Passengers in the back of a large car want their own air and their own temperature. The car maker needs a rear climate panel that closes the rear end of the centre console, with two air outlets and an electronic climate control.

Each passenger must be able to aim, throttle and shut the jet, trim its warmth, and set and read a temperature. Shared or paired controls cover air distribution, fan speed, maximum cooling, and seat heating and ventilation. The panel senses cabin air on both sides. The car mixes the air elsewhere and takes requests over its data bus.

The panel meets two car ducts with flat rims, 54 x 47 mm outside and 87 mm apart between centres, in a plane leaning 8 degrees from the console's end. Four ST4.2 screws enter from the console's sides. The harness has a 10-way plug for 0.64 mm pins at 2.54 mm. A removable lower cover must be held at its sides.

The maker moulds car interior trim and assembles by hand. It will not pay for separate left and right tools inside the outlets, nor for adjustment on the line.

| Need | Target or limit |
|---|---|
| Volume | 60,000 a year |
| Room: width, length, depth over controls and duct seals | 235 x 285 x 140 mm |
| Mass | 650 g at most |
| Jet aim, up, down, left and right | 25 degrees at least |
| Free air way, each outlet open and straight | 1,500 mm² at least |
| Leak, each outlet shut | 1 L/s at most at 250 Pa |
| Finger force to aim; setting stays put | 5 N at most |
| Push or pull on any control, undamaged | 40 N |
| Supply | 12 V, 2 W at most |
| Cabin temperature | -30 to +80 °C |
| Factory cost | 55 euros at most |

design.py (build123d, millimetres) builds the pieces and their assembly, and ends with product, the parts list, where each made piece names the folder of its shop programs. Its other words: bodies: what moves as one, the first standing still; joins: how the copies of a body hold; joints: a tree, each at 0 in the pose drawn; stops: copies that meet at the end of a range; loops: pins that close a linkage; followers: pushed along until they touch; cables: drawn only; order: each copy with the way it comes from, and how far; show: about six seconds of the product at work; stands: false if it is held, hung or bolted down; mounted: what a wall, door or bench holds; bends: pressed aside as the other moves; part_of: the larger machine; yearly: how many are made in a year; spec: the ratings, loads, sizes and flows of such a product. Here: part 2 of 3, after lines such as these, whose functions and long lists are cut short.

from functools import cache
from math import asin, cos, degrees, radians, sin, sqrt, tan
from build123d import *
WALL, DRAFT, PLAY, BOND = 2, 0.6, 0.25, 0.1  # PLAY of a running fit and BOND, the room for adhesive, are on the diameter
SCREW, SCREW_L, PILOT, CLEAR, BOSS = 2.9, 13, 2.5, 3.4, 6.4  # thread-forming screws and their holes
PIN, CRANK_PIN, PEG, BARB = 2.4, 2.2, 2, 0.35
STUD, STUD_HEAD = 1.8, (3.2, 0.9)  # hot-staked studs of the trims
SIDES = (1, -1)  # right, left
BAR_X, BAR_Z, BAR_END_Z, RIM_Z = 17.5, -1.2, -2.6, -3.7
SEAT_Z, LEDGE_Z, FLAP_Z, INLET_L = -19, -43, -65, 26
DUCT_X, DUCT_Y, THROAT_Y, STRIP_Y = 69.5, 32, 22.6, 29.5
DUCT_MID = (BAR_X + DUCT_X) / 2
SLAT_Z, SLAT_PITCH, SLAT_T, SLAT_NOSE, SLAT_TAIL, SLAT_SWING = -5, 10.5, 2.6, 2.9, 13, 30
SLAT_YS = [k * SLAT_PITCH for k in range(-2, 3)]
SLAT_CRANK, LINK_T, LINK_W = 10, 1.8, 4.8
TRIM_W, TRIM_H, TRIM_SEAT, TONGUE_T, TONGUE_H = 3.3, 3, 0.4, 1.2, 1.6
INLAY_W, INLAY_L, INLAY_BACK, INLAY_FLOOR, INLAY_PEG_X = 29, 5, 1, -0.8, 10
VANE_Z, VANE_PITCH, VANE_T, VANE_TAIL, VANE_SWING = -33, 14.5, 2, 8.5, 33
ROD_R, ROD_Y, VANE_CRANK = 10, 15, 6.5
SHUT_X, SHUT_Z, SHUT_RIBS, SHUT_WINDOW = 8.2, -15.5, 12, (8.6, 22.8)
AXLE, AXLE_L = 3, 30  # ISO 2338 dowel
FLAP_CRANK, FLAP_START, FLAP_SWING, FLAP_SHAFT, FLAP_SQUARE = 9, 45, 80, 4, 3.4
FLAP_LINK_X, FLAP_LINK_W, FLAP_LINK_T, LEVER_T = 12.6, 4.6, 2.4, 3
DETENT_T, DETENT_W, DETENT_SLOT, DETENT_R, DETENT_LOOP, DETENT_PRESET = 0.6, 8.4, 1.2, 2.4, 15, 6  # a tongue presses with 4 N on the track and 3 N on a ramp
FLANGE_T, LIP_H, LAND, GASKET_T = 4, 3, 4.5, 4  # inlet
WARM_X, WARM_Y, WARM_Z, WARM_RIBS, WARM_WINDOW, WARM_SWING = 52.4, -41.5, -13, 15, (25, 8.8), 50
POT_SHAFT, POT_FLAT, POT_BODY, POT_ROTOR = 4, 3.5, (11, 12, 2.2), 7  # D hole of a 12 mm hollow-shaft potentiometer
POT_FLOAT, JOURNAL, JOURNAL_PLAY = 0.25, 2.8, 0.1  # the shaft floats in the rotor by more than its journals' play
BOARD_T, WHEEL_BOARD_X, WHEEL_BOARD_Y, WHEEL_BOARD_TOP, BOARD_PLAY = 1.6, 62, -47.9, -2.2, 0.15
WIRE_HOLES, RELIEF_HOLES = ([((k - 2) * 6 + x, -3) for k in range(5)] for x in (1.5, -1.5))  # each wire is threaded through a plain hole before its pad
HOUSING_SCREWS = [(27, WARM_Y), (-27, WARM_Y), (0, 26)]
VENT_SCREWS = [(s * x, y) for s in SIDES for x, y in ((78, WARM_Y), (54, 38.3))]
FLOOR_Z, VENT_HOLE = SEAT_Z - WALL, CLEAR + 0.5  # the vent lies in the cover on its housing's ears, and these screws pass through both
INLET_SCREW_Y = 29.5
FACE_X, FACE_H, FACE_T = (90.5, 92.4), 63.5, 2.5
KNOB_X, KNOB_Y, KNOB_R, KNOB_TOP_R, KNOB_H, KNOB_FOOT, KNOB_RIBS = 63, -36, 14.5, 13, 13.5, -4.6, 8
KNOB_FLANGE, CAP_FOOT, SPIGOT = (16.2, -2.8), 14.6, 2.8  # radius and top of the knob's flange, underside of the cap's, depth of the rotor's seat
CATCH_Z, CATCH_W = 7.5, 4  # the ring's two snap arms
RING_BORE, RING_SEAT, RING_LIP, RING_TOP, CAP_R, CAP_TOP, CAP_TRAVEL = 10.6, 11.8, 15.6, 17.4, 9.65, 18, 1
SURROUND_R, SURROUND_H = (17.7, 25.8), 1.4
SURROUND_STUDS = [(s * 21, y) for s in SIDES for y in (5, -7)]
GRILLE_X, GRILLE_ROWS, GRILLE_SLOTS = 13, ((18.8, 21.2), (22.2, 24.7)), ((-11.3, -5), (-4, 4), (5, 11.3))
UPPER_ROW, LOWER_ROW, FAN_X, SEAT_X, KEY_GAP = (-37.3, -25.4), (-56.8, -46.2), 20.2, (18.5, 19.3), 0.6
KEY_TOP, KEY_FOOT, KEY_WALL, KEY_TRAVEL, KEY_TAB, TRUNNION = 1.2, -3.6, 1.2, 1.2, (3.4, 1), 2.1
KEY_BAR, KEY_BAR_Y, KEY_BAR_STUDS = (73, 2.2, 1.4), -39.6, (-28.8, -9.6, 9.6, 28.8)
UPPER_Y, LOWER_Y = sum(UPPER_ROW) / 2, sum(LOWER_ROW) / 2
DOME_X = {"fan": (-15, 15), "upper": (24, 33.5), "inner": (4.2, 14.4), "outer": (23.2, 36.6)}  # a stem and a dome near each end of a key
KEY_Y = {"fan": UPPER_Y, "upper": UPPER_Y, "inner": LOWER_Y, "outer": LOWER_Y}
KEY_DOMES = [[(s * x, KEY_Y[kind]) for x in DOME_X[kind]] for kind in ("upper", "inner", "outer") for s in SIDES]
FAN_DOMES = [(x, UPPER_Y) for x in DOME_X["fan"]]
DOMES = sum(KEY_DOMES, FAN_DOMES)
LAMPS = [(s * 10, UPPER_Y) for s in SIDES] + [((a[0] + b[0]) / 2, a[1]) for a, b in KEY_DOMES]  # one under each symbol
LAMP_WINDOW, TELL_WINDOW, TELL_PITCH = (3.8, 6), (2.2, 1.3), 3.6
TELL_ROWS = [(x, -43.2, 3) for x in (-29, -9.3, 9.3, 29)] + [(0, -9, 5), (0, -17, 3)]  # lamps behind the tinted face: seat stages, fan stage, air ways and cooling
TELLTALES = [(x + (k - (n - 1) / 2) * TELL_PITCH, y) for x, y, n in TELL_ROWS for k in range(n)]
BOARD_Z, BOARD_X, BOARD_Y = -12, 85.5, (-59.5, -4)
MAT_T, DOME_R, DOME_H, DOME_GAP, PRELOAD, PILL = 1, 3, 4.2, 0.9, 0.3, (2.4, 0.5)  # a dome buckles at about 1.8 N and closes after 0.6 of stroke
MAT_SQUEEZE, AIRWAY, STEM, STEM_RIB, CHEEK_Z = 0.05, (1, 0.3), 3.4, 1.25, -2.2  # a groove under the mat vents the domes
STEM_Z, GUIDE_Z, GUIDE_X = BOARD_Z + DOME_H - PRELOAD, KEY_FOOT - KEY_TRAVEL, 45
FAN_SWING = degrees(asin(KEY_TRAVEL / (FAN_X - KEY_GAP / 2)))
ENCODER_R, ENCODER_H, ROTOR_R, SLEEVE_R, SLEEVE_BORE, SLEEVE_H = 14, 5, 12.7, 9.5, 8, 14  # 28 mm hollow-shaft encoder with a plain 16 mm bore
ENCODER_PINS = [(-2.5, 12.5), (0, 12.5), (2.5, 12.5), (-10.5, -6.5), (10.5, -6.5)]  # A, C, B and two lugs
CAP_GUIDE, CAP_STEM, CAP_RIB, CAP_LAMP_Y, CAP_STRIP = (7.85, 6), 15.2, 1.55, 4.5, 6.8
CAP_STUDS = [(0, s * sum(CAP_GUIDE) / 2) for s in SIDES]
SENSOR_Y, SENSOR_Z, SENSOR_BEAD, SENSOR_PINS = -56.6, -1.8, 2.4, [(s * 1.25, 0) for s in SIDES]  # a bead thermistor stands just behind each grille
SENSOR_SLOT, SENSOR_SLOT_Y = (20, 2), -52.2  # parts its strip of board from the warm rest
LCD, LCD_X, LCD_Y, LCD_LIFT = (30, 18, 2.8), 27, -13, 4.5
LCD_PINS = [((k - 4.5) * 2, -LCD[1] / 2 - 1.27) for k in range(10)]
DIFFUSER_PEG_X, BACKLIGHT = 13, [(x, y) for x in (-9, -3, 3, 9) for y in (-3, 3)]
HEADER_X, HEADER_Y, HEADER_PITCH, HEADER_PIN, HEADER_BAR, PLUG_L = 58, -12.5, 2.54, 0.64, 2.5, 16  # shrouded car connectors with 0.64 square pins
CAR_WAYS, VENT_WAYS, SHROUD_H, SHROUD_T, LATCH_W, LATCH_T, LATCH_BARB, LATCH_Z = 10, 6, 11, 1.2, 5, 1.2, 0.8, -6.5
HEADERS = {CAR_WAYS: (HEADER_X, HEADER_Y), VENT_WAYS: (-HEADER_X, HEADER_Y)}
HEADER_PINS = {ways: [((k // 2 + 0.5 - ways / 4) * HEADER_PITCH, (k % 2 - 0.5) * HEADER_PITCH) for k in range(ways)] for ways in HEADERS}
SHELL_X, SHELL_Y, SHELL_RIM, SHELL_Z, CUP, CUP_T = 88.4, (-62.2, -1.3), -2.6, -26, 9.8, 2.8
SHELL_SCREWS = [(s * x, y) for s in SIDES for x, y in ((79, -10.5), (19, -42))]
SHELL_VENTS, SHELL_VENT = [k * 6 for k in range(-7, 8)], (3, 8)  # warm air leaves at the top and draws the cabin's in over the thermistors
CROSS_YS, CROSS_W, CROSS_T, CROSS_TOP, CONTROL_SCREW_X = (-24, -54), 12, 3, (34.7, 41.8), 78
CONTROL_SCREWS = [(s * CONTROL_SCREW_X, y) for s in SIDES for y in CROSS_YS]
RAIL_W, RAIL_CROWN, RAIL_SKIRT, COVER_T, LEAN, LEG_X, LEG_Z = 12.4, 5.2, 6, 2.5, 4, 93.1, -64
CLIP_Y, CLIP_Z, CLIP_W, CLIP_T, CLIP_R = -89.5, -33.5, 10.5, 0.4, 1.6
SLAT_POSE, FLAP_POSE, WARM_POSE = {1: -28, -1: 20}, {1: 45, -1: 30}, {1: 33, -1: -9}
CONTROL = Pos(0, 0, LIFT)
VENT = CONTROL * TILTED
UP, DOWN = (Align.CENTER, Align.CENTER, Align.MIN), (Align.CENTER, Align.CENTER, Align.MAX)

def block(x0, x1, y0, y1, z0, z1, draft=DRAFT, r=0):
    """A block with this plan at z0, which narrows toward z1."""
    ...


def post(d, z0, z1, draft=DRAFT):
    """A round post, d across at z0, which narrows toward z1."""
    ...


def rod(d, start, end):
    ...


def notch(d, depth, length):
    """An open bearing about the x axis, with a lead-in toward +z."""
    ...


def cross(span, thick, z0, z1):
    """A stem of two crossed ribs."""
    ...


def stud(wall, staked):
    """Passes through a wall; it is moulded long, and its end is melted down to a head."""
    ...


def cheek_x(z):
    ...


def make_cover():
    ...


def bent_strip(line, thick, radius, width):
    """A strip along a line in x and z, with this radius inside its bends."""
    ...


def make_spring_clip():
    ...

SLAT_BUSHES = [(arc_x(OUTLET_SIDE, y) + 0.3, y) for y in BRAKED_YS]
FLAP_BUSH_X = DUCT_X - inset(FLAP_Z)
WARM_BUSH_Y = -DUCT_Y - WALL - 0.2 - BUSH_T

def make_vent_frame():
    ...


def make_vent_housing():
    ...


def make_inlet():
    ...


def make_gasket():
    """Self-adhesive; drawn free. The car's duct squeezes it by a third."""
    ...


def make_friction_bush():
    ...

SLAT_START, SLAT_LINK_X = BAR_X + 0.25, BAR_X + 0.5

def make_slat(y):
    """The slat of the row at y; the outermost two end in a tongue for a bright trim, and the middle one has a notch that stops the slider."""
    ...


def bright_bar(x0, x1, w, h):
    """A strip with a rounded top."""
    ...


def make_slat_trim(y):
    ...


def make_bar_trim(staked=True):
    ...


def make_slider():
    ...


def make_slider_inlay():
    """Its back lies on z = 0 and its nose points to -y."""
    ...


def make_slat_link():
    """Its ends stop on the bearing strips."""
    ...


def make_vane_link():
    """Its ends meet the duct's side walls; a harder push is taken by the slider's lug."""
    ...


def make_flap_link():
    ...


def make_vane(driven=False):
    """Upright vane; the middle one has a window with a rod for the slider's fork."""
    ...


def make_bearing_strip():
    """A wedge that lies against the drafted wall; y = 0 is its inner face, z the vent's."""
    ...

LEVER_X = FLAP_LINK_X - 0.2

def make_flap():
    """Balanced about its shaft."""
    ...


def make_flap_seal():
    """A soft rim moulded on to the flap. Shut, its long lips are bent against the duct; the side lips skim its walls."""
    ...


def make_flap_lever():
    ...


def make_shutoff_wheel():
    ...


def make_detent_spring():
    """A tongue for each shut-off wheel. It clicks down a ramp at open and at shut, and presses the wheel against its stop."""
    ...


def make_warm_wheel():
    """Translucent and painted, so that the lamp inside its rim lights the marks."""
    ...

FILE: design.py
def make_wheel_board():
    """y = 0 is the wheels' axis."""
    with BuildPart() as board:
        with BuildSketch():
            with Locations((0, (SEAT_Z + WHEEL_BOARD_TOP) / 2 - WARM_Z)):
                Rectangle(2 * WHEEL_BOARD_X, WHEEL_BOARD_TOP - SEAT_Z)
            with Locations(*[(s * WARM_X, 0) for s in SIDES]):
                Circle((JOURNAL + JOURNAL_PLAY) / 2, mode=Mode.SUBTRACT)
            with Locations(*WIRE_HOLES):
                Circle(0.5, mode=Mode.SUBTRACT)
            with Locations(*RELIEF_HOLES):
                Circle(0.65, mode=Mode.SUBTRACT)
        extrude(amount=BOARD_T)
    return board.part

def make_potentiometer_body():
    with BuildPart() as body:
        Box(*POT_BODY, align=UP)
        Hole(POT_ROTOR / 2 + 0.05)
    return body.part


def make_potentiometer_rotor():
    with BuildPart() as rotor:
        with BuildSketch(Plane.XY.offset(0.1)):
            Circle(POT_ROTOR / 2)
            Circle(POT_SHAFT / 2 + 0.02, mode=Mode.SUBTRACT)
            with Locations((POT_FLAT - POT_SHAFT / 2 + 0.52, 0)):
                Rectangle(1, 3)
        extrude(amount=POT_BODY[2] - 0.1)
    return rotor.part


# Control

KNOBS = [(s * KNOB_X, KNOB_Y) for s in SIDES]
SENSORS = [(x, SENSOR_Y) for x, _ in KNOBS]


def key_plan(row, foot, head, grow=0):
    """Between x0 and x1 at the row's foot and at its head, and clear of the knobs' surrounds."""
    with BuildSketch() as plan:
        Polygon((foot[0] - grow, row[0] - grow), (foot[1] + grow, row[0] - grow), (head[1] + grow, row[1] + grow), (head[0] - grow, row[1] + grow), align=None)
        with Locations(*KNOBS):
            Circle(SURROUND_R[1] + KEY_GAP - grow, mode=Mode.SUBTRACT)
        fillet(plan.vertices(), 0.5 + max(grow, 0))
    return plan.sketch


def grille_slots(slots=GRILLE_SLOTS, rows=GRILLE_ROWS):
    with BuildSketch() as plan:
        for inner, outer in rows[::-1]:
            Circle(outer)
            Circle(inner, mode=Mode.SUBTRACT)
        add(Sketch([Pos((a + b) / 2, -20) * Face.make_rect(b - a, 20) for a, b in slots]), mode=Mode.INTERSECT)
    return plan.sketch


def make_control_face():
    with BuildPart() as face:
        with BuildSketch():
            Polygon((-FACE_X[1], -FACE_H), (FACE_X[1], -FACE_H), (FACE_X[0], 0), (-FACE_X[0], 0), align=None)
        extrude(amount=-FACE_T)
        chamfer(face.edges().group_by(Axis.Z)[-1], 0.5)
        for row in (UPPER_ROW, LOWER_ROW):
            extrude(key_plan(row, (-KNOB_X, KNOB_X), (-KNOB_X, KNOB_X), 0.2), amount=FACE_T, both=True, mode=Mode.SUBTRACT)
        for x, y in KNOBS:
            with Locations((x, y)):
                CounterSinkHole(KNOB_R + 0.4, SURROUND_R[0] - 0.3, FACE_T, 150)
                with Locations(*SURROUND_STUDS):
                    Hole((STUD + PLAY) / 2)
            air = grille_slots([(GRILLE_SLOTS[0][0], GRILLE_SLOTS[-1][1])], [(GRILLE_ROWS[0][0], GRILLE_ROWS[-1][1])])
            extrude(Pos(x, y) * air, amount=FACE_T, both=True, mode=Mode.SUBTRACT)
        with Locations(*[(x, KEY_BAR_Y) for x in KEY_BAR_STUDS]):
            Hole((STUD + PLAY) / 2)
        with Locations(*SHELL_SCREWS):
            add(post(BOSS, -FACE_T, BOARD_Z))
            add(post(PILOT, BOARD_Z, -FACE_T), mode=Mode.SUBTRACT)
    return face.part


def make_surround(staked=True):
    inner, outer = SURROUND_R
    with BuildPart() as surround:
        with BuildSketch(Plane.XZ):  # flat outside, dished toward the knob
            Polygon((inner, 0), (outer, 0), (outer, SURROUND_H - 0.3), (outer - 0.3, SURROUND_H), (outer - 3.8, SURROUND_H), (inner, 1.1), align=None)
        revolve()
        add(block(-30, 30, UPPER_ROW[1] - KNOB_Y, 30, -1, 3, 0), mode=Mode.SUBTRACT)
        extrude(grille_slots([(-GRILLE_X, GRILLE_X)], [SURROUND_R]), amount=SURROUND_H + 0.3, dir=(0, 0, 1))
        extrude(grille_slots(), amount=3, both=True, mode=Mode.SUBTRACT)
        with Locations(*SURROUND_STUDS):
            add(stud(FACE_T, staked))
    return surround.part


def make_key_bar(staked=True):
    with BuildPart() as bar:
        add(bright_bar(-KEY_BAR[0] / 2, KEY_BAR[0] / 2, *KEY_BAR[1:]))
        with Locations(*[(x, 0) for x in KEY_BAR_STUDS]):
            add(stud(FACE_T, staked))
    return bar.part


def make_key(kind, side=1):
    """A painted translucent cap with a guided stem over each of its two domes. Four tabs keep it level under the face; the fan key rocks on trunnions."""
    gap, row = KEY_GAP / 2, UPPER_ROW if kind in ("fan", "upper") else LOWER_ROW
    foot, head = {"fan": [(gap - FAN_X, FAN_X - gap)] * 2, "upper": [(FAN_X + gap, KNOB_X)] * 2,
                  "inner": [(gap, x - gap) for x in SEAT_X], "outer": [(x + gap, KNOB_X) for x in SEAT_X]}[kind]
    with BuildPart() as key:
        extrude(Pos(0, 0, KEY_FOOT) * key_plan(row, foot, head), amount=KEY_TOP - KEY_FOOT, dir=(0, 0, 1), taper=DRAFT)
        fillet(key.edges().group_by(Axis.Z)[-1], 0.3)
        if kind == "fan":
            add(rod(TRUNNION, (0, row[0] - 1.8, KEY_FOOT), (0, row[0] + KEY_WALL - 0.1, KEY_FOOT)))
            add(rod(TRUNNION, (0, row[1] + 1.8, KEY_FOOT), (0, row[1] - KEY_WALL + 0.1, KEY_FOOT)))
        else:
            for x in DOME_X[kind]:
                add(block(x - KEY_TAB[0] / 2, x + KEY_TAB[0] / 2, row[0] - KEY_TAB[1], row[1] + KEY_TAB[1], KEY_FOOT, -FACE_T, 0))
        extrude(Pos(0, 0, KEY_FOOT) * key_plan(row, foot, head, -KEY_WALL), amount=KEY_TOP - KEY_FOOT - 1.5, dir=(0, 0, 1), taper=DRAFT, mode=Mode.SUBTRACT)
        with Locations(*[(x, KEY_Y[kind]) for x in DOME_X[kind]]):
            add(cross(STEM, STEM_RIB, KEY_TOP - 1.5, STEM_Z))
    return key.part if side > 0 else key.part.mirror(Plane.YZ)


def make_knob():
    (rim, flange), seat = KNOB_FLANGE, KNOB_FOOT + SPIGOT
    bore = ROTOR_R - 0.04
    with BuildPart() as knob:
        with BuildSketch(Plane.XZ):  # the flange keeps it under the face
            Polygon((bore, KNOB_FOOT), (rim, KNOB_FOOT), (rim, flange), (KNOB_R + 0.05, flange), (KNOB_R, 1), (KNOB_TOP_R, KNOB_H),
                    (RING_SEAT + 0.1, KNOB_H), (RING_SEAT, CATCH_Z), (RING_SEAT + BARB + 0.05, CATCH_Z),
                    (ROTOR_R - 0.35, seat), (bore, seat), align=None)
        revolve()
        with BuildSketch(Plane.XZ):  # flat grip ribs
            Polygon((KNOB_R - 1, 0.5), (KNOB_R - 0.02, 0.5), (KNOB_R - 0.08, 4), (KNOB_TOP_R + 0.55, KNOB_H - 1.5), (KNOB_TOP_R - 0.5, KNOB_H - 0.5), align=None)
        grip = revolve(mode=Mode.PRIVATE) & block(KNOB_TOP_R - 3, KNOB_R + 2, -2, 2, 0, KNOB_H, 2)
        with PolarLocations(0, KNOB_RIBS, 5):
            add(grip)
        for s in SIDES:  # cheeks on both sides of the ring's arms keep it from turning
            cheek = post(2 * RING_SEAT + 0.6, CATCH_Z, KNOB_H - 1.3, 0) - post(2 * RING_BORE + 0.6, CATCH_Z, KNOB_H, -DRAFT)
            add(cheek & block(-KNOB_R, KNOB_R, s * (CATCH_W + BOND) / 2, s * KNOB_R, CATCH_Z, KNOB_H))
        with Locations((0, 0, KNOB_FOOT)):  # notches for the rotor's lugs
            Box(2 * ENCODER_R - 0.8, 3.1, 1.6, align=UP, mode=Mode.SUBTRACT)
    return knob.part


def make_knob_ring():
    tip = CATCH_Z - 1.6
    with BuildPart() as ring:
        with BuildSketch(Plane.XZ):
            with BuildLine():
                Polyline((CAP_R + 0.5, RING_TOP), (CAP_R + 0.2, RING_TOP), (CAP_R + 0.2, RING_LIP), (RING_BORE, RING_LIP), (RING_BORE + 0.1, tip),
                         (RING_SEAT - 0.1, tip), (RING_SEAT + BARB, CATCH_Z - 0.5), (RING_SEAT + BARB, CATCH_Z - 0.1), (RING_SEAT - 0.03, CATCH_Z - 0.1),
                         (RING_SEAT + 0.05, KNOB_H), (KNOB_TOP_R - 0.5, KNOB_H), (KNOB_TOP_R - 0.7, RING_LIP))
                RadiusArc((KNOB_TOP_R - 0.7, RING_LIP), (CAP_R + 0.5, RING_TOP), -3)
            make_face()
        revolve()
        for s in SIDES:  # of the skirt, only a spigot and two snap arms stay
            add(block(-KNOB_R, KNOB_R, s * CATCH_W / 2, s * KNOB_R, KNOB_H - 1, 0, -1), mode=Mode.SUBTRACT)
    return ring.part


def make_knob_cap():
    ceiling = CAP_TOP - 1.8
    with BuildPart() as cap:
        with BuildSketch(Plane.XZ):  # the flange keeps it under the ring
            with BuildLine():
                TangentArc((0, CAP_TOP), (CAP_R, CAP_TOP - 0.5), tangent=(1, 0))
                Polyline((CAP_R, CAP_TOP - 0.5), (CAP_R, RING_LIP), (RING_BORE - 0.15, RING_LIP), (RING_BORE - 0.15, CAP_FOOT),
                         (CAP_R - 1.2, CAP_FOOT), (CAP_R - 1.2, ceiling), (0, ceiling), (0, CAP_TOP))
            make_face()
        revolve()
        add(Rot(0, 0, 45) * cross(CAP_STEM, CAP_RIB, ceiling, STEM_Z))  # its ribs part the tell-tale's light from the symbol's
    return cap.part


def make_cap_guide(staked=True):
    """Stands in the encoder's bore. Its four slots guide the cap, and their floors stop it."""
    outer, inner = CAP_GUIDE
    with BuildPart() as guide:
        add(post(2 * outer, 0, SLEEVE_H))
        add(post(2 * inner, 0, SLEEVE_H, -DRAFT), mode=Mode.SUBTRACT)
        with PolarLocations(0, 2, 45, 180):
            add(block(-9, 9, 0.15 - CAP_RIB / 2, CAP_RIB / 2 - 0.15, STEM_Z - BOARD_Z - CAP_TRAVEL, SLEEVE_H, -DRAFT), mode=Mode.SUBTRACT)
        Box(20, CAP_STRIP + 0.2, MAT_T - MAT_SQUEEZE, align=UP, mode=Mode.SUBTRACT)  # holds the dome's strip
        with Locations(*CAP_STUDS):
            add(stud(BOARD_T, staked))
    return guide.part


def make_encoder_body():
    with BuildPart() as body:
        Cylinder(ENCODER_R, ENCODER_H, align=UP)
        Cylinder(SLEEVE_R, SLEEVE_H, align=UP)
        Hole(SLEEVE_BORE)
        with Locations(*ENCODER_PINS):
            Box(0.7, 0.4, 3.5, align=DOWN)
    return body.part


def make_encoder_rotor():
    seat = KNOB_FOOT - BOARD_Z
    with BuildPart() as rotor:
        with Locations((0, 0, ENCODER_H + 0.05)):
            Cylinder(ENCODER_R - 0.5, seat - ENCODER_H - 0.05, align=UP)
        with Locations((0, 0, seat)):
            Cylinder(ROTOR_R, SPIGOT - 0.1, align=UP)
            Box(2 * ENCODER_R - 1.4, 2.9, 1.4, align=UP)
        Hole(SLEEVE_R + 0.05)
    return rotor.part


def dome():
    """A web that buckles under a button, which carries a contact pill."""
    r, seat = PILL[0] / 2, DOME_GAP + PILL[1]
    with BuildPart() as part:
        with BuildSketch(Plane.XZ):
            Polygon((0, seat), (r, seat), (r, 2.3), (r + 0.25, 2.3), (DOME_R - 0.65, MAT_T - 0.1), (DOME_R - 0.65, 0),
                    (DOME_R, 0), (DOME_R, MAT_T), (1.75, 2.75), (1.7, DOME_H), (0, DOME_H), align=None)
        revolve()
    return part.part


def make_contact_pill():
    with BuildPart() as pill:
        Cylinder(PILL[0] / 2, PILL[1], align=UP)
    return pill.part


def make_cap_dome():
    with BuildPart() as part:
        with BuildSketch():
            Rectangle(20, CAP_STRIP)
            Circle(CAP_GUIDE[0], mode=Mode.INTERSECT)
            Circle(DOME_R - 0.2, mode=Mode.SUBTRACT)
        extrude(amount=MAT_T)
        add(dome())
        Box(20, *AIRWAY, align=UP, mode=Mode.SUBTRACT)
    return part.part

def make_dome_mat():
    width = 2 * GUIDE_X - 4
    with BuildPart() as mat:
        with BuildSketch():
            with Locations((0, (UPPER_Y + LOWER_Y) / 2)):
                RectangleRounded(width, UPPER_Y - LOWER_Y + 12, 3)
            with Locations(*DOMES):
                Circle(DOME_R - 0.2, mode=Mode.SUBTRACT)
            with Locations(*LAMPS):
                RectangleRounded(2.4, 3.6, 0.6, mode=Mode.SUBTRACT)
            for x, y, n in TELL_ROWS[:4]:
                with Locations((x, y)):
                    RectangleRounded(n * TELL_PITCH - 0.6, 2.2, 0.6, mode=Mode.SUBTRACT)
            with Locations(*SHELL_SCREWS):
                Circle(BOSS / 2, mode=Mode.SUBTRACT)
        extrude(amount=MAT_T)
        with Locations(*DOMES):
            add(dome())
        with Locations((0, UPPER_Y), (0, LOWER_Y)):
            Box(width, *AIRWAY, align=UP, mode=Mode.SUBTRACT)
    return mat.part


def make_guide_body():
    under, on_mat, (y0, y1) = GUIDE_Z - WALL, BOARD_Z + MAT_T - MAT_SQUEEZE, BOARD_Y
    way, room = STEM / 2 + 0.05, DOME_R + 0.3
    with BuildPart() as guide:
        add(block(-GUIDE_X, GUIDE_X, y0, y1 + 0.2, under, GUIDE_Z))
        for s in SIDES:
            add(block(s * GUIDE_X, s * (GUIDE_X - 1.6), y0, y1 + 0.2, under, BOARD_Z))  # stands on the board
            add(block(s * (GUIDE_X - 0.6), s * (GUIDE_X - 2.2), UPPER_ROW[1] + 3, y1 - 0.5, GUIDE_Z, -FACE_T))  # and bears under the face
            add(block(s * (LCD_X - LCD[0] / 2 - 0.3), s * (LCD_X + LCD[0] / 2 + 0.3), LCD_Y + LCD_PINS[0][1] - 0.6, 0, 0, under, 0), mode=Mode.SUBTRACT)
        for y in (UPPER_ROW[0] - 1.4, UPPER_ROW[1] + 1.4):
            add(block(-3.5, 3.5, y - 1, y + 1, GUIDE_Z, -FACE_T))
        with Locations(Pos(0, UPPER_Y, KEY_FOOT) * Rot(0, 0, 90)):  # saddles of the fan key
            add(notch(TRUNNION + PLAY, 2, 20), mode=Mode.SUBTRACT)
        for grow, draft, mode in ((1.3, DRAFT, Mode.ADD), (0, -DRAFT, Mode.SUBTRACT)):  # a well under each key holds the mat down and keeps its light in
            for (a, y), (b, _) in map(sorted, [FAN_DOMES, *KEY_DOMES]):
                add(block(a - room - grow, b + room + grow, y - room - grow, y + room + grow, under, on_mat, draft), mode=mode)
        with Locations(*DOMES):  # cheeks, which reach up into the key, guide each stem
            add(block(-1.5, 1.5, -way - 1.2, way + 1.2, GUIDE_Z, CHEEK_Z))
            add(block(-way, way, -way, way, under, CHEEK_Z, -DRAFT), mode=Mode.SUBTRACT)
        with Locations(*FAN_DOMES):  # the fan key's stems swing sideways as it rocks
            add(block(-way - PLAY, way + PLAY, -way, way, under, CHEEK_Z, -DRAFT), mode=Mode.SUBTRACT)
        for x, y, n in TELL_ROWS:  # light shafts from the tell-tales to the face
            half = n * TELL_PITCH / 2 + 0.5
            for z in (-FACE_T, on_mat):
                add(block(x - half, x + half, y - 1.9, y + 1.9, under, z))
        for places, (w, h), ends in ((LAMPS, LAMP_WINDOW, [GUIDE_Z]), (TELLTALES, TELL_WINDOW, [-FACE_T, on_mat])):
            with Locations(*places):
                add([block(-w / 2, w / 2, -h / 2, h / 2, under, z, -DRAFT) for z in ends], mode=Mode.SUBTRACT)
        with Locations(*SHELL_SCREWS):
            Hole((BOSS + PLAY) / 2, 10)
    return guide.part


def make_display():
    w, h, t = LCD
    with BuildPart() as display:
        Box(w, h, t, align=UP)
        add(block(-w / 2, w / 2, -h / 2, 2.5 - h / 2, 1.3, t, 0), mode=Mode.SUBTRACT)
        with Locations(*[(x, y - 0.15, 1.6) for x, y in LCD_PINS]):
            Box(0.6, 0.3, 8.6, align=(Align.CENTER, Align.MIN, Align.MAX))
            Box(0.6, 2.9, 1.6, align=(Align.CENTER, Align.MIN, Align.MAX))
    return display.part


def make_diffuser():
    """A table over the display's lamps, on which the glass lies."""
    w, h = LCD[0] / 2 - 0.5, LCD[1] / 2 - 1.5
    with BuildPart() as diffuser:
        add(block(-w, w, -h, h, 0, LCD_LIFT))
        add(block(2.8 - w, w - 2.8, 1.3 - h, h - 1.3, 0, LCD_LIFT - 1.1), mode=Mode.SUBTRACT)
        with Locations(*[(s * DIFFUSER_PEG_X, 0) for s in SIDES]):
            Cylinder(PEG / 2 - 0.05, BOARD_T, align=DOWN)
    return diffuser.part


def make_main_board():
    displays = [(s * LCD_X, LCD_Y) for s in SIDES]
    holes = [([(0, 0)], SHELL_SCREWS, CLEAR), (KNOBS, ENCODER_PINS, 1), (KNOBS, CAP_STUDS, STUD + PLAY), (SENSORS, SENSOR_PINS, 0.6), (displays, LCD_PINS, 0.9),
             (displays, [(s * DIFFUSER_PEG_X, 0) for s in SIDES], PEG), *[([at], HEADER_PINS[ways], 1) for ways, at in HEADERS.items()]]
    with BuildPart() as board:
        with BuildSketch():
            with Locations((0, sum(BOARD_Y) / 2)):
                Rectangle(2 * BOARD_X, BOARD_Y[1] - BOARD_Y[0])
            for parts, pattern, d in holes:
                with Locations(*parts), Locations(*pattern):
                    Circle(d / 2, mode=Mode.SUBTRACT)
            with Locations(*[(x, SENSOR_SLOT_Y) for x, _ in SENSORS]):
                SlotOverall(*SENSOR_SLOT, mode=Mode.SUBTRACT)
        extrude(amount=BOARD_T)
    return board.part


def make_thermistor():
    high = SENSOR_Z - BOARD_Z
    with BuildPart() as sensor:
        with Locations((0, 0, high)):
            Sphere(SENSOR_BEAD / 2)
        for x, _ in SENSOR_PINS:
            add(bent_strip([(x / 3, high), (x, high - 4), (x, -BOARD_T - 1)], 0.25, 1, 0.25))
    return sensor.part


def plug_size(ways):
    """Half its length and half its width."""
    return ways * HEADER_PITCH / 4 + 0.3, HEADER_PITCH + 0.3


def make_header(ways):
    """The shroud round the pins, with a ramped catch for the plug's latch."""
    x, y = (v + 0.1 + SHROUD_T for v in plug_size(ways))
    with BuildPart() as header:
        Box(2 * x, 2 * y, SHROUD_H, align=DOWN)
        with BuildSketch(Plane.YZ):
            Polygon((y, LATCH_Z), (y, LATCH_Z - 3), (y + LATCH_BARB, LATCH_Z - 1), (y + LATCH_BARB, LATCH_Z), align=None)
        extrude(amount=LATCH_W / 2, both=True)
        add(block(SHROUD_T - x, x - SHROUD_T, SHROUD_T - y, y - SHROUD_T, -HEADER_BAR, -SHROUD_H, 0), mode=Mode.SUBTRACT)
        add(block(1.8 - x, 3.2 - x, 0.5 - y, 0, -HEADER_BAR, -SHROUD_H, 0), mode=Mode.SUBTRACT)  # takes the plug one way round only
        with Locations(*HEADER_PINS[ways]):
            Box(HEADER_PIN, HEADER_PIN, HEADER_BAR, align=DOWN, mode=Mode.SUBTRACT)
    return header.part


def make_header_pin():
    with BuildPart() as pin, Locations((0, 0, 3)):
        Box(HEADER_PIN, HEADER_PIN, 11.5, align=DOWN)
    return pin.part


def make_plug(ways):
    """Its latch hooks behind the header's catch, and lets go when the tail is pressed."""
    (x, y), hook, root = plug_size(ways), LATCH_Z + HEADER_BAR + 0.1, -PLUG_L + 3.5
    shroud = y + 0.1 + SHROUD_T
    arm = shroud + LATCH_BARB + 0.1
    with BuildPart() as plug:
        Box(2 * x, 2 * y, PLUG_L, align=DOWN)
        add(block(0.6 - x, 1.8 - x, -y - 0.6, 0, 0, -PLUG_L, 0))  # polarising rib
        with BuildSketch(Plane.YZ):
            Polygon((y, root), (arm, root), (arm, hook), (shroud + 0.1, hook), (shroud + 0.1, hook + 1), (arm, hook + 2.2), (arm + LATCH_T, hook + 2.2),
                    (arm + LATCH_T, -PLUG_L - 2), (arm, -PLUG_L - 2), (arm, root - LATCH_T), (y, root - LATCH_T), align=None)
        extrude(amount=LATCH_W / 2, both=True)
        with Locations(*HEADER_PINS[ways]):
            Box(HEADER_PIN - 0.02, HEADER_PIN - 0.02, 7, align=DOWN, mode=Mode.SUBTRACT)
    return plug.part


def make_rear_shell():
    (y0, y1), seat = SHELL_Y, BOARD_Z - BOARD_T
    with BuildPart() as shell:
        add(block(-SHELL_X, SHELL_X, y0, y1, SHELL_RIM, SHELL_Z, r=3))
        add(block(WALL - SHELL_X, SHELL_X - WALL, y0 + WALL, y1 - WALL, SHELL_RIM, SHELL_Z + WALL, r=1), mode=Mode.SUBTRACT)
        with Locations(*SHELL_SCREWS):  # cups that clamp the board to the face's bosses
            add(post(CUP, SHELL_Z + WALL, seat))
            add(post(CUP - 3, SHELL_Z, seat - CUP_T), mode=Mode.SUBTRACT)
            add(post(CLEAR, SHELL_Z, seat, 0), mode=Mode.SUBTRACT)
        with Locations(*CONTROL_SCREWS):  # bosses for the cover's screws, which also back the board
            add(post(BOSS, SHELL_Z + WALL, seat))
            add(post(PILOT, SHELL_Z, seat - 1.5), mode=Mode.SUBTRACT)
        for ways, at in HEADERS.items():  # windows for the headers, with room for the latches to open
            x, y = (v + SHROUD_T + 0.6 for v in plug_size(ways))
            add(Pos(at) * block(-x, x, -y, y + 2.8, SHELL_Z, SHELL_Z + WALL, 0), mode=Mode.SUBTRACT)
        with Locations(*[(x, y1 - WALL - 1 - SHELL_VENT[1] / 2, SHELL_Z) for x in SHELL_VENTS]):
            Box(*SHELL_VENT, WALL, align=UP, mode=Mode.SUBTRACT)
    return shell.part


def make_screw():
    with BuildPart() as screw:
        with BuildSketch(Plane.XZ):
            Polygon((0, -SCREW_L), (0.3, -SCREW_L), (SCREW / 2, 2.3 - SCREW_L), (SCREW / 2, 0), (2.75, 0), (2.75, 1.4), (1.8, 2.4), (0, 2.4), align=None)
        revolve()
    return screw.part


def make_axle():
    with BuildPart() as axle:
        Cylinder(AXLE / 2, AXLE_L, align=UP)
        chamfer(axle.edges().filter_by(GeomType.CIRCLE), 0.3)
    return axle.part


# Places. A left-hand copy is the right-hand piece turned half round.

HAND = {1: Rot(0, 0, 0), -1: Rot(0, 0, 180)}
FROM_BEHIND = Rot(180, 0, 0)
STANDING = Rot(0, 90, 0)  # a flat piece's z along +x, its x along -z


def slat_at(s, y, x=0):
    return VENT * Pos(x, y, SLAT_Z) * Rot(SLAT_POSE[s], 0, 0)


def slat_crank(s, y):
    return Pos((VENT.inverse() * slat_at(s, y) * Pos(0, 0, -SLAT_CRANK)).position)


def crank_at(s, x, z):
    """A shut-off wheel or flap lever: its z points outward and its x along the crank."""
    return VENT * Pos(s * x, 0, z) * Rot(FLAP_START + FLAP_POSE[s], 0, 0) * HAND[s] * STANDING * Rot(0, 0, 180)


def flap_crank(s, z):
    angle = radians(FLAP_START + FLAP_POSE[s])
    return Pos(0, -FLAP_CRANK * sin(angle), z + FLAP_CRANK * cos(angle))


def warm_at(s, y):
    """z along the warm/cool wheel's axis, x out through its window."""
    return VENT * Pos(s * WARM_X, y, WARM_Z) * Rot(0, WARM_POSE[s], 0) * Rot(-90, 0, -90)


def duct_at(s, z):
    return VENT * Pos(s * DUCT_MID, 0, z)


def header_at(ways, z=0):
    return CONTROL * Pos(*HEADERS[ways], BOARD_Z - BOARD_T + z)


def clip_at(s):
    return CONTROL * HAND[s] * Pos(cheek_x(CLIP_Z) + COVER_T, s * CLIP_Y, CLIP_Z) * Rot(0, LEAN, 0)


if __name__ == "__main__":
    slats = [make_slat(y) for y in SLAT_YS]
    vane, screw, bush, strip = make_vane(), make_screw(), make_friction_bush(), make_bearing_strip()
    pill, header_pin = make_contact_pill(), make_header_pin()
    both = lambda piece, place: [place(s) * piece for s in SIDES]
    knob_at = lambda z: lambda s: CONTROL * Pos(s * KNOB_X, KNOB_Y, z)
    assembly = Compound(children=[
        CONTROL * make_cover(),  # Cover-1
        *both(make_spring_clip(), clip_at),  # Spring clip
        VENT * make_vent_frame(),  # Vent frame-1
        *both(make_bar_trim(), lambda s: VENT * Pos(0, s * SLAT_YS[-1], BAR_Z)),  # Bar trim
        VENT * make_vent_housing(),  # Vent housing-1
        *both(make_inlet(), lambda s: duct_at(s, FLAP_Z) * HAND[s]),  # Inlet
        *both(make_gasket(), lambda s: duct_at(s, FLAP_Z - INLET_L - GASKET_T)),  # Gasket
        *both(slats[0], lambda s: slat_at(s, SLAT_YS[0]) * HAND[s]),  # Bottom slat
        *both(slats[1], lambda s: slat_at(s, SLAT_YS[1]) * HAND[s]),  # Lower slat
        *both(slats[2], lambda s: slat_at(s, SLAT_YS[2]) * HAND[s]),  # Middle slat
        *both(slats[3], lambda s: slat_at(s, SLAT_YS[3]) * HAND[s]),  # Upper slat
        *both(slats[4], lambda s: slat_at(s, SLAT_YS[4]) * HAND[s]),  # Top slat
        *both(make_slat_trim(SLAT_YS[0]), lambda s: slat_at(s, SLAT_YS[0]) * HAND[s] * Pos(0, 0, TRIM_SEAT)),  # Bottom trim
        *both(make_slat_trim(SLAT_YS[4]), lambda s: slat_at(s, SLAT_YS[4]) * HAND[s] * Pos(0, 0, TRIM_SEAT)),  # Top trim
        *both(make_slat_link(), lambda s: VENT * slat_crank(s, 0) * HAND[s] * Pos(SLAT_LINK_X, 0, 0) * STANDING),  # Slat link
        *both(make_slider(), lambda s: slat_at(s, 0, s * DUCT_MID)),  # Slider
        *both(make_slider_inlay(), lambda s: slat_at(s, 0, s * DUCT_MID) * Pos(0, INLAY_FLOOR, 0) * Rot(-90, 0, 0)),  # Slider inlay
        *both(make_vane(True), lambda s: duct_at(s, VANE_Z)),  # Driven vane
        *[duct_at(s, VANE_Z) * Pos(x, 0, 0) * vane for s in SIDES for x in (-VANE_PITCH, VANE_PITCH)],  # Vane
        *both(make_vane_link(), lambda s: duct_at(s, VANE_Z - VANE_CRANK) * Pos(0, 0.15 - STRIP_Y, 0) * Rot(-90, 0, 90)),  # Vane link
        *[duct_at(s, 0) * HAND[t] * Pos(0, STRIP_Y, 0) * strip for s in SIDES for t in SIDES],  # Bearing strip
        *[duct_at(s, VANE_Z) * HAND[t] * Pos(0, STRIP_Y, 0) * Rot(-90, 0, 0) * bush for s in SIDES for t in SIDES],  # Friction bush
        *[VENT * Pos(s * x, y, SLAT_Z) * HAND[s] * STANDING * bush for s in SIDES for x, y in SLAT_BUSHES],  # Friction bush
        *both(bush, lambda s: VENT * HAND[s] * Pos(FLAP_BUSH_X, 0, FLAP_Z) * STANDING),  # Friction bush
        *both(bush, lambda s: VENT * Pos(s * WARM_X, WARM_BUSH_Y, WARM_Z) * Rot(-90, 0, 0)),  # Friction bush
        VENT * Pos(-AXLE_L / 2, 0, SHUT_Z) * STANDING * make_axle(),  # Axle-1
        *both(make_shutoff_wheel(), lambda s: crank_at(s, SHUT_X, SHUT_Z)),  # Shut-off wheel
        *both(make_flap_link(), lambda s: VENT * flap_crank(s, (SHUT_Z + FLAP_Z) / 2) * HAND[s] * Pos(FLAP_LINK_X, 0, 0) * STANDING * Rot(0, 0, 90)),  # Flap link
        *both(make_flap_lever(), lambda s: crank_at(s, LEVER_X, FLAP_Z)),  # Flap lever
        *both(make_flap(), lambda s: duct_at(s, FLAP_Z) * Rot(FLAP_POSE[s], 0, 0) * HAND[s]),  # Flap
        *both(make_flap_seal(), lambda s: duct_at(s, FLAP_Z) * Rot(FLAP_POSE[s], 0, 0) * HAND[s]),  # Flap seal
        VENT * Rot(0, 0, 90) * make_detent_spring(),  # Detent spring-1
        *both(make_warm_wheel(), lambda s: warm_at(s, WARM_Y)),  # Warm wheel
        VENT * Pos(0, WHEEL_BOARD_Y - BOARD_T, WARM_Z) * Rot(-90, 0, 180) * make_wheel_board(),  # Wheel board-1
        *both(make_potentiometer_body(), lambda s: VENT * Pos(s * WARM_X, WHEEL_BOARD_Y, WARM_Z) * Rot(-90, 0, 90)),  # Potentiometer body
        *both(make_potentiometer_rotor(), lambda s: warm_at(s, WHEEL_BOARD_Y)),  # Potentiometer rotor
        CONTROL * make_control_face(),  # Control face-1
        *both(make_surround(), knob_at(0)),  # Surround
        CONTROL * Pos(0, KEY_BAR_Y) * make_key_bar(),  # Key bar-1
        CONTROL * make_key("fan"),  # Fan key-1
        CONTROL * make_key("upper"),  # Cooling key-1
        CONTROL * make_key("upper", -1),  # Air key-1
        CONTROL * make_key("inner"),  # Right seat fan key-1
        CONTROL * make_key("inner", -1),  # Left seat fan key-1
        CONTROL * make_key("outer"),  # Right seat heat key-1
        CONTROL * make_key("outer", -1),  # Left seat heat key-1
        *both(make_knob(), knob_at(0)),  # Knob
        *both(make_knob_ring(), knob_at(0)),  # Knob ring
        *both(make_knob_cap(), knob_at(0)),  # Knob cap
        *both(make_encoder_body(), knob_at(BOARD_Z)),  # Encoder body
        *both(make_encoder_rotor(), knob_at(BOARD_Z)),  # Encoder rotor

        *both(make_cap_dome(), knob_at(BOARD_Z)),  # Cap dome
        *both(make_cap_guide(), knob_at(BOARD_Z)),  # Cap guide
        CONTROL * Pos(0, 0, BOARD_Z) * make_dome_mat(),  # Dome mat-1
        *[CONTROL * Pos(x, y, BOARD_Z + DOME_GAP) * pill for x, y in KNOBS + DOMES],  # Contact pill
        *[CONTROL * Pos(x, y, BOARD_Z) * make_thermistor() for x, y in SENSORS],  # Thermistor
        CONTROL * make_guide_body(),  # Guide body-1
        *both(make_display(), lambda s: CONTROL * Pos(s * LCD_X, LCD_Y, BOARD_Z + LCD_LIFT)),  # Display
        *both(make_diffuser(), lambda s: CONTROL * Pos(s * LCD_X, LCD_Y, BOARD_Z)),  # Diffuser
        CONTROL * Pos(0, 0, BOARD_Z - BOARD_T) * make_main_board(),  # Main board-1
        header_at(CAR_WAYS) * make_header(CAR_WAYS),  # Header-1
        header_at(VENT_WAYS) * make_header(VENT_WAYS),  # Vent header-1
        *[header_at(CAR_WAYS) * Pos(pin) * header_pin for pin in HEADER_PINS[CAR_WAYS]],  # Header pin
        *[header_at(VENT_WAYS) * Pos(pin) * header_pin for pin in HEADER_PINS[VENT_WAYS]],  # Vent header pin
        header_at(CAR_WAYS, -HEADER_BAR) * make_plug(CAR_WAYS),  # Harness plug-1
        header_at(VENT_WAYS, -HEADER_BAR) * make_plug(VENT_WAYS),  # Vent plug-1
        CONTROL * make_rear_shell(),  # Rear shell-1
        *[duct_at(s, FLAP_Z - FLANGE_T) * Pos(0, t * INLET_SCREW_Y) * FROM_BEHIND * screw for s in SIDES for t in SIDES],  # Screw
        *[VENT * Pos(x, y, SEAT_Z - WALL - DETENT_T * (x == 0)) * FROM_BEHIND * screw for x, y in HOUSING_SCREWS],  # Screw
        *[CONTROL * Pos(x, y, BOARD_Z - BOARD_T - CUP_T) * FROM_BEHIND * screw for x, y in SHELL_SCREWS],  # Screw
        *[VENT * Pos(x, y, FLOOR_Z - CROSS_T) * FROM_BEHIND * screw for x, y in VENT_SCREWS],  # Screw
        *[CONTROL * Pos(x, y, SHELL_Z - CROSS_T) * FROM_BEHIND * screw for x, y in CONTROL_SCREWS],  # Screw
    ])

MATT, GRAINED, BLACK, SATIN = "#38383b plastic", "#2c2c2e plastic", "#161617 plastic", "#404046 paint"
SLATS = ["Bottom slat", "Lower slat", "Middle slat", "Upper slat", "Top slat"]
KEYS = {"Cooling key": ("upper", 1), "Air key": ("upper", -1), "Right seat fan key": ("inner", 1), "Left seat fan key": ("inner", -1),
        "Right seat heat key": ("outer", 1), "Left seat heat key": ("outer", -1)}
MADE = [("PC-ABS", GRAINED, ["Cover"]),
        ("PC-ABS", MATT, ["Vent frame", "Slider", "Shut-off wheel"]),
        ("PC", "#38383b paint", ["Warm wheel"]),
        ("PC-ABS", BLACK, ["Vent housing", "Inlet", "Guide body", "Rear shell", "Knob"]),
        ("PA6-GF30", GRAINED, SLATS),
        ("PA6-GF30", BLACK, ["Driven vane", "Vane"]),
        ("acetal (POM)", BLACK, ["Slat link", "Vane link", "Flap link", "Flap lever", "Bearing strip", "Cap guide"]),
        ("PP", BLACK, ["Flap"]),
        ("TPE", "black rubber", ["Flap seal"]),
        ("PC-ABS", "chrome", ["Bar trim", "Bottom trim", "Top trim", "Slider inlay", "Key bar", "Knob ring"]),
        ("PC", "gloss black translucent plastic", ["Control face"]),
        ("PC", SATIN, ["Surround", "Knob cap", "Fan key", *KEYS]),
        ("PC", "white translucent plastic", ["Diffuser"]),
        ("silicone", "grey rubber", ["Friction bush", "Dome mat", "Cap dome"]),
        ("foam", "dark grey foam", ["Gasket"]),
        ("stainless spring steel 301", "stainless steel", ["Spring clip", "Detent spring"]),
        ("FR4", "black plastic", ["Main board", "Wheel board"])]
ENCODER = "hollow-shaft rotary encoder 28 mm, bore 16, 30 detents at 25 mN m, 15 pulses, 5 V"
HEADER = "shrouded car header with latch catch, {} ways, 0.64 square pins at 2.54"
PLUG = "latching car plug, {} ways at 2.54, polarised, with crimp contacts"
POTENTIOMETER = "hollow-shaft rotary potentiometer 12 mm, 10k linear, D hole 4, surface mount"
pieces = {name: {"folder": name.lower().replace(" ", "_").replace("-", ""), "material": material, "finish": finish} for material, finish, names in MADE for name in names}
pieces["Spring clip"]["flexible"] = pieces["Detent spring"]["flexible"] = True
for name in ("Bar trim", "Key bar", "Surround", "Cap guide"):
    pieces[name]["set"] = True
pieces |= {"Screw": {"bought": f"TAPPING {SCREW}x{SCREW_L}"},
           "Axle": {"bought": f"ISO2338 {AXLE}x{AXLE_L}"},
           "Encoder body": {"bought": ENCODER, "material": "PBT-GF30", "finish": BLACK, "grams": 5},
           "Encoder rotor": {"bought": ENCODER, "material": "acetal (POM)", "finish": "white plastic", "grams": 1.8},
           "Potentiometer body": {"bought": POTENTIOMETER, "material": "PPS-GF40", "finish": BLACK, "grams": 0.3},
           "Potentiometer rotor": {"bought": POTENTIOMETER, "material": "PPS-GF40", "finish": "white plastic", "grams": 0.1},
           "Display": {"bought": "segment LCD glass 3 digits, 10 pins at 2, 30 x 18", "material": "glass", "finish": "grey glass", "grams": 3.8},
           "Contact pill": {"bought": "conductive carbon contact pill 2.4 x 0.5, 100 ohm", "material": "silicone", "finish": "black rubber", "grams": 0.003},
           "Thermistor": {"bought": "NTC bead thermistor 10k, 2.4 mm, on 0.25 nickel-iron leads", "material": "glass", "finish": BLACK, "grams": 0.03}}
CONNECTORS = {CAR_WAYS: ("Header", "Header pin", "Harness plug"), VENT_WAYS: ("Vent header", "Vent header pin", "Vent plug")}
for ways, (header, pin, plug) in CONNECTORS.items():
    pieces |= {header: {"bought": HEADER.format(ways), "material": "PBT-GF30", "finish": BLACK, "grams": 0.12 * ways},
               pin: {"bought": HEADER.format(ways), "material": "brass C260", "finish": "tinned brass", "grams": 0.04},
               plug: {"bought": PLUG.format(ways), "material": "PA6", "finish": BLACK, "grams": 0.2 * ways}}


def spot(place, x=0, y=0, z=0):
    return [round(v, 4) for v in (place * Pos(x, y, z)).position]


def way(place, x=0, y=0, z=0):
    return [round(a - b, 4) for a, b in zip((place * Pos(x, y, z)).position, place.position)]


def hinge(name, at, axis, on="frame", **more):
    return {"name": name, "type": "hinge", "on": on, "moves": name, "at": at, "axis": axis, **more}


def key_slide(name, x, y, travel, **more):
    return {"name": name, "type": "slide", "on": "frame", "moves": name, "at": spot(CONTROL, x, y), "axis": [0, 0, -1], "range": [0, travel], **more}


def put(copies, source=None, travel=40):
    return {"put": [copies] if isinstance(copies, str) else copies, **({"from": source, "travel": travel} if source else {})}


def numbered(name, first=1, last=2):
    return [f"{name}-{n}" for n in range(first, last + 1)]


ACROSS, ALONG, AGAINST, FRONT, BACK = [1, 0, 0], way(VENT, y=1), way(VENT, y=-1), way(VENT, z=1), way(VENT, z=-1)
ABOVE, BELOW = [0, 0, 1], [0, 0, -1]
PILLS = numbered("Contact pill", 1, len(KNOBS + DOMES))
bodies = {"frame": ["Cover-1"], "fan key": ["Fan key-1"]}
joints = [hinge("fan key", spot(CONTROL, 0, UPPER_Y, KEY_FOOT), [0, 1, 0], range=[-FAN_SWING, FAN_SWING], holds_by=["Dome mat-1", "Fan key-1"])]
stops = [{"joint": "fan key", "at": s * FAN_SWING, "between": ["Fan key-1", "Guide body-1"]} for s in SIDES]
joins = [["Key bar-1", "Control face-1", "stake"], *[["Dome mat-1", pill, "overmould"] for pill in PILLS[2:]]]
header_steps = []
for ways, (header, pin, plug) in CONNECTORS.items():
    pins = numbered(pin, 1, ways)
    joins += [[f"{plug}-1", f"{header}-1", "snap"], *[[pin, "Main board-1", "solder"] for pin in pins], *[[f"{plug}-1", pin, "press"] for pin in pins]]
    header_steps.append(put([f"{header}-1", *pins], BELOW, 10))
bends, loops, followers, vane_sets, slat_sets, flap_steps = [["Dome mat-1", "Fan key-1"]], [], [], [], [], []
for name, (kind, s) in KEYS.items():
    key, copy = name.lower(), f"{name}-1"
    bodies[key] = [copy]
    joints.append(key_slide(key, s * sum(DOME_X[kind]) / 2, KEY_Y[kind], KEY_TRAVEL, holds_by=["Dome mat-1", copy]))
    stops += [{"joint": key, "at": 0, "between": [copy, "Control face-1"]}, {"joint": key, "at": KEY_TRAVEL, "between": [copy, "Guide body-1"]}]
    bends.append(["Dome mat-1", copy])

for n, (s, side) in enumerate(zip(SIDES, ("right", "left")), 1):
    c = lambda name: f"{name}-{n}"
    slats, slider, vanes, wheel, warm, knob, cap = (f"{side} {name}" for name in ("slats", "slider", "vanes", "shut-off", "warmth", "knob", "cap"))
    slat_link, vane_link, flap_link, flap = (f"{side} {name}" for name in ("slat link", "vane link", "flap link", "flap"))
    plain, strips, bushes = (numbered(name, 2 * n - 1, 2 * n) for name in ("Vane", "Bearing strip", "Friction bush"))
    slat_bushes, flap_bush, warm_bush = numbered("Friction bush", 2 + 3 * n, 4 + 3 * n), f"Friction bush-{10 + n}", f"Friction bush-{12 + n}"
    outward, inward = [s, 0, 0], [-s, 0, 0]
    bodies |= {slats: [c("Middle slat")], slat_link: [c("Slat link")], slider: [c("Slider"), c("Slider inlay")], vanes: [c("Driven vane")],
               vane_link: [c("Vane link")], wheel: [c("Shut-off wheel")], flap_link: [c("Flap link")], flap: [c("Flap"), c("Flap seal"), c("Flap lever")],
               warm: [c("Warm wheel"), c("Potentiometer rotor")], knob: [c("Knob"), c("Knob ring"), c("Encoder rotor")], cap: [c("Knob cap")]}
    tilt, shut, heat = ([a - pose[s], b - pose[s]] for a, b, pose in ((-SLAT_SWING, SLAT_SWING, SLAT_POSE), (0, FLAP_SWING, FLAP_POSE), (-WARM_SWING, WARM_SWING, WARM_POSE)))
    joints += [hinge(slats, spot(slat_at(s, 0, s * DUCT_MID)), ACROSS, range=tilt, holds_by=[slat_bushes[1], c("Middle slat")]),
               hinge(slat_link, spot(VENT * slat_crank(s, 0), s * SLAT_LINK_X), ACROSS, slats),
               {"name": slider, "type": "slide", "on": slats, "moves": slider, "at": spot(slat_at(s, 0, s * DUCT_MID)), "axis": ACROSS},
               hinge(vanes, spot(duct_at(s, VANE_Z)), ALONG, range=[-VANE_SWING, VANE_SWING], holds_by=[bushes[0], c("Driven vane")]),
               hinge(vane_link, spot(duct_at(s, VANE_Z - VANE_CRANK), y=1 - STRIP_Y), ALONG, vanes),
               hinge(wheel, spot(VENT, s * SHUT_X, 0, SHUT_Z), ACROSS, range=shut, holds_by=["Detent spring-1", c("Shut-off wheel")]),
               hinge(flap_link, spot(VENT * flap_crank(s, SHUT_Z), s * FLAP_LINK_X), ACROSS, wheel),
               hinge(flap, spot(duct_at(s, FLAP_Z)), ACROSS),
               hinge(warm, spot(warm_at(s, WARM_Y)), ALONG, range=heat, holds_by=[warm_bush, c("Warm wheel")]),
               hinge(knob, spot(CONTROL, s * KNOB_X, KNOB_Y), BELOW, holds_by=[c("Encoder body"), c("Encoder rotor")]),
               key_slide(cap, s * KNOB_X, KNOB_Y, CAP_TRAVEL, holds_by=[c("Cap dome"), c("Knob cap")])]
    for name, y in zip(SLATS, SLAT_YS):
        if y:
            body = f"{side} {name.lower()}"
            bodies[body] = [c(name)] + [c(name.replace("slat", "trim"))] * (y in SLAT_YS[::4])
            joints.append(hinge(body, spot(slat_at(s, y, s * DUCT_MID)), ACROSS))
            loops.append({"between": [slat_link, body], "at": spot(VENT * slat_crank(s, y), s * SLAT_LINK_X), "axis": ACROSS})
    for copy, x in zip(plain, (-VANE_PITCH, VANE_PITCH)):
        bodies[copy.lower()] = [copy]
        joints.append(hinge(copy.lower(), spot(duct_at(s, VANE_Z), x), ALONG))
        loops.append({"between": [vane_link, copy.lower()], "at": spot(duct_at(s, VANE_Z - VANE_CRANK), x, 1 - STRIP_Y), "axis": ALONG})
    loops.append({"between": [flap_link, flap], "at": spot(VENT * flap_crank(s, FLAP_Z), s * FLAP_LINK_X), "axis": ACROSS})
    followers.append({"joint": slider, "between": [c("Slider"), c("Driven vane")], "pushed": True})
    stops += [{"joint": joint, "at": at, "between": pair} for joint, at, pair in (
        (slats, tilt[0], [c("Slat link"), strips[1]]), (slats, tilt[1], [c("Slat link"), strips[0]]),
        *[(vanes, t * VANE_SWING, [c("Vane link"), "Vent housing-1"]) for t in SIDES],  # the slider's lug meets its notch 0.25 later and bears the hand
        *[(wheel, at, [c("Shut-off wheel"), "Vent frame-1"]) for at in shut],
        *[(warm, at, [c("Warm wheel"), "Vent frame-1"]) for at in heat],
        (cap, 0, [c("Knob cap"), c("Knob ring")]), (cap, CAP_TRAVEL, [c("Knob cap"), c("Cap guide")]))]
    bends += [[c("Cap dome"), c("Knob cap")], ["Detent spring-1", c("Shut-off wheel")], [c("Flap seal"), c("Inlet")], [c("Flap seal"), "Vent housing-1"]]
    joins += [[c(a), c(b), kind] for a, b, kind in (("Bottom trim", "Bottom slat", "glue"), ("Top trim", "Top slat", "glue"), ("Slider inlay", "Slider", "glue"),
                                                    ("Flap lever", "Flap", "snap"), ("Knob ring", "Knob", "snap"), ("Knob", "Encoder rotor", "press"), ("Gasket", "Inlet", "glue"),
                                                    ("Flap seal", "Flap", "overmould"), ("Cap dome", "Contact pill", "overmould"))]
    joins += [[c("Bar trim"), "Vent frame-1", "stake"], [c("Surround"), "Control face-1", "stake"], [c("Spring clip"), "Cover-1", "snap"], [c("Cap guide"), "Main board-1", "stake"],
              [c("Potentiometer body"), "Wheel board-1", "solder"], *[[c(name), "Main board-1", "solder"] for name in ("Encoder body", "Display", "Thermistor")]]
    nose = way(slat_at(s, 0), z=1)
    vane_sets += [{"group": vanes, "steps": [put(strips[1]), put(bushes[1], ALONG, 10), put(c("Vane link"), ALONG, 10), put([c("Driven vane"), *plain], ALONG, 10),
                                             put(strips[0], ALONG, 10), put(bushes[0], ALONG, 10)]}, put(f"@{vanes}", FRONT, 50)]
    slat_sets += [{"group": slats, "steps": [put(c("Middle slat")), put(c("Slider"), inward, 60), put(c("Slider inlay"), way(slat_at(s, 0), y=1), 10),
                                             put(c("Slat link"), inward, 10), put([c(name) for name in SLATS if name != SLATS[2]], outward, 10),
                                             put(slat_bushes, outward, 10), put([c("Bottom trim"), c("Top trim")], nose, 10)]}, put(f"@{slats}", FRONT)]
    flap_steps += [{"group": flap, "steps": [put(c("Flap")), put(c("Flap seal"), FRONT, 60), put(flap_bush, outward, 10)]}, put(f"@{flap}", BACK),
                   {"put": [c("Flap lever")], "path": [[-5 * s, 0, 0], way(VENT, z=-40)]}]

vent_steps = [
    put("Vent housing-1"), *vane_sets,
    {"group": "wheels", "steps": [put("Axle-1"), *[put(f"{name}-{n}", [s, 0, 0], 25) for name in ("Shut-off wheel", "Flap link") for n, s in enumerate(SIDES, 1)]]},
    put("@wheels", FRONT, 75), *flap_steps, put(numbered("Inlet"), BACK), put(numbered("Screw", 1, 4), BACK), *slat_sets,
    {"group": "wheel board", "steps": [put("Wheel board-1"), *[put([f"Potentiometer body-{n}", f"Potentiometer rotor-{n}"], ALONG, 10) for n in (1, 2)],
                                       put(numbered("Warm wheel"), ALONG, 15), put(numbered("Friction bush", 13, 14), ALONG, 10)]},
    put("@wheel board", FRONT), {"group": "front", "steps": [put("Vent frame-1"), put(numbered("Bar trim"), FRONT, 10)]}, put("@front", FRONT),
    put("Detent spring-1", BACK, 80), put(numbered("Screw", 5, 7), BACK, 80), put(numbered("Gasket"), BACK, 10)]
control_steps = [
    put("Main board-1"), *header_steps, put(numbered("Diffuser"), ABOVE, 10), put(numbered("Display"), ABOVE, 15), put(numbered("Thermistor"), ABOVE, 10),
    *[put([f"Encoder body-{n}", f"Encoder rotor-{n}"], ABOVE, 15) for n in (1, 2)],
    *[step for n in (1, 2) for step in ({"group": f"dome {n}", "steps": [put(f"Cap dome-{n}"), put(f"Contact pill-{n}", BELOW, 5)]}, put(f"@dome {n}", ABOVE, 20))],
    put(numbered("Cap guide"), ABOVE, 20), put(numbered("Knob"), ABOVE, 20), put(numbered("Knob cap"), ABOVE), put(numbered("Knob ring"), ABOVE, 10),
    {"group": "mat", "steps": [put("Dome mat-1"), put(PILLS[2:], BELOW, 5)]}, put("@mat", ABOVE),
    put("Guide body-1", ABOVE), put([f"{name}-1" for name in ("Fan key", *KEYS)], ABOVE),
    {"group": "face", "steps": [put("Control face-1"), put([*numbered("Surround"), "Key bar-1"], ABOVE, 10)]}, put("@face", ABOVE),
    put("Rear shell-1", BELOW), put(numbered("Screw", 8, 11), BELOW)]

WIRE_COLOURS = ["#e8504a", "white", "#62c03c", "#f08a28", "#38a0e0", "grey", "white", "#b07860", "#e8c028", "#30508c"]
WIRE_RUNS = [(50.5, 50.5, -131), (49.5, 52, -124), (57, 71, -129), (58.5, 70, -130), (60.5, 77, -131), (63, 76, -126),
             (67, 78.5, -129), (67.5, 80, -128), (69, 84, -124), (70.5, 86, -116)]
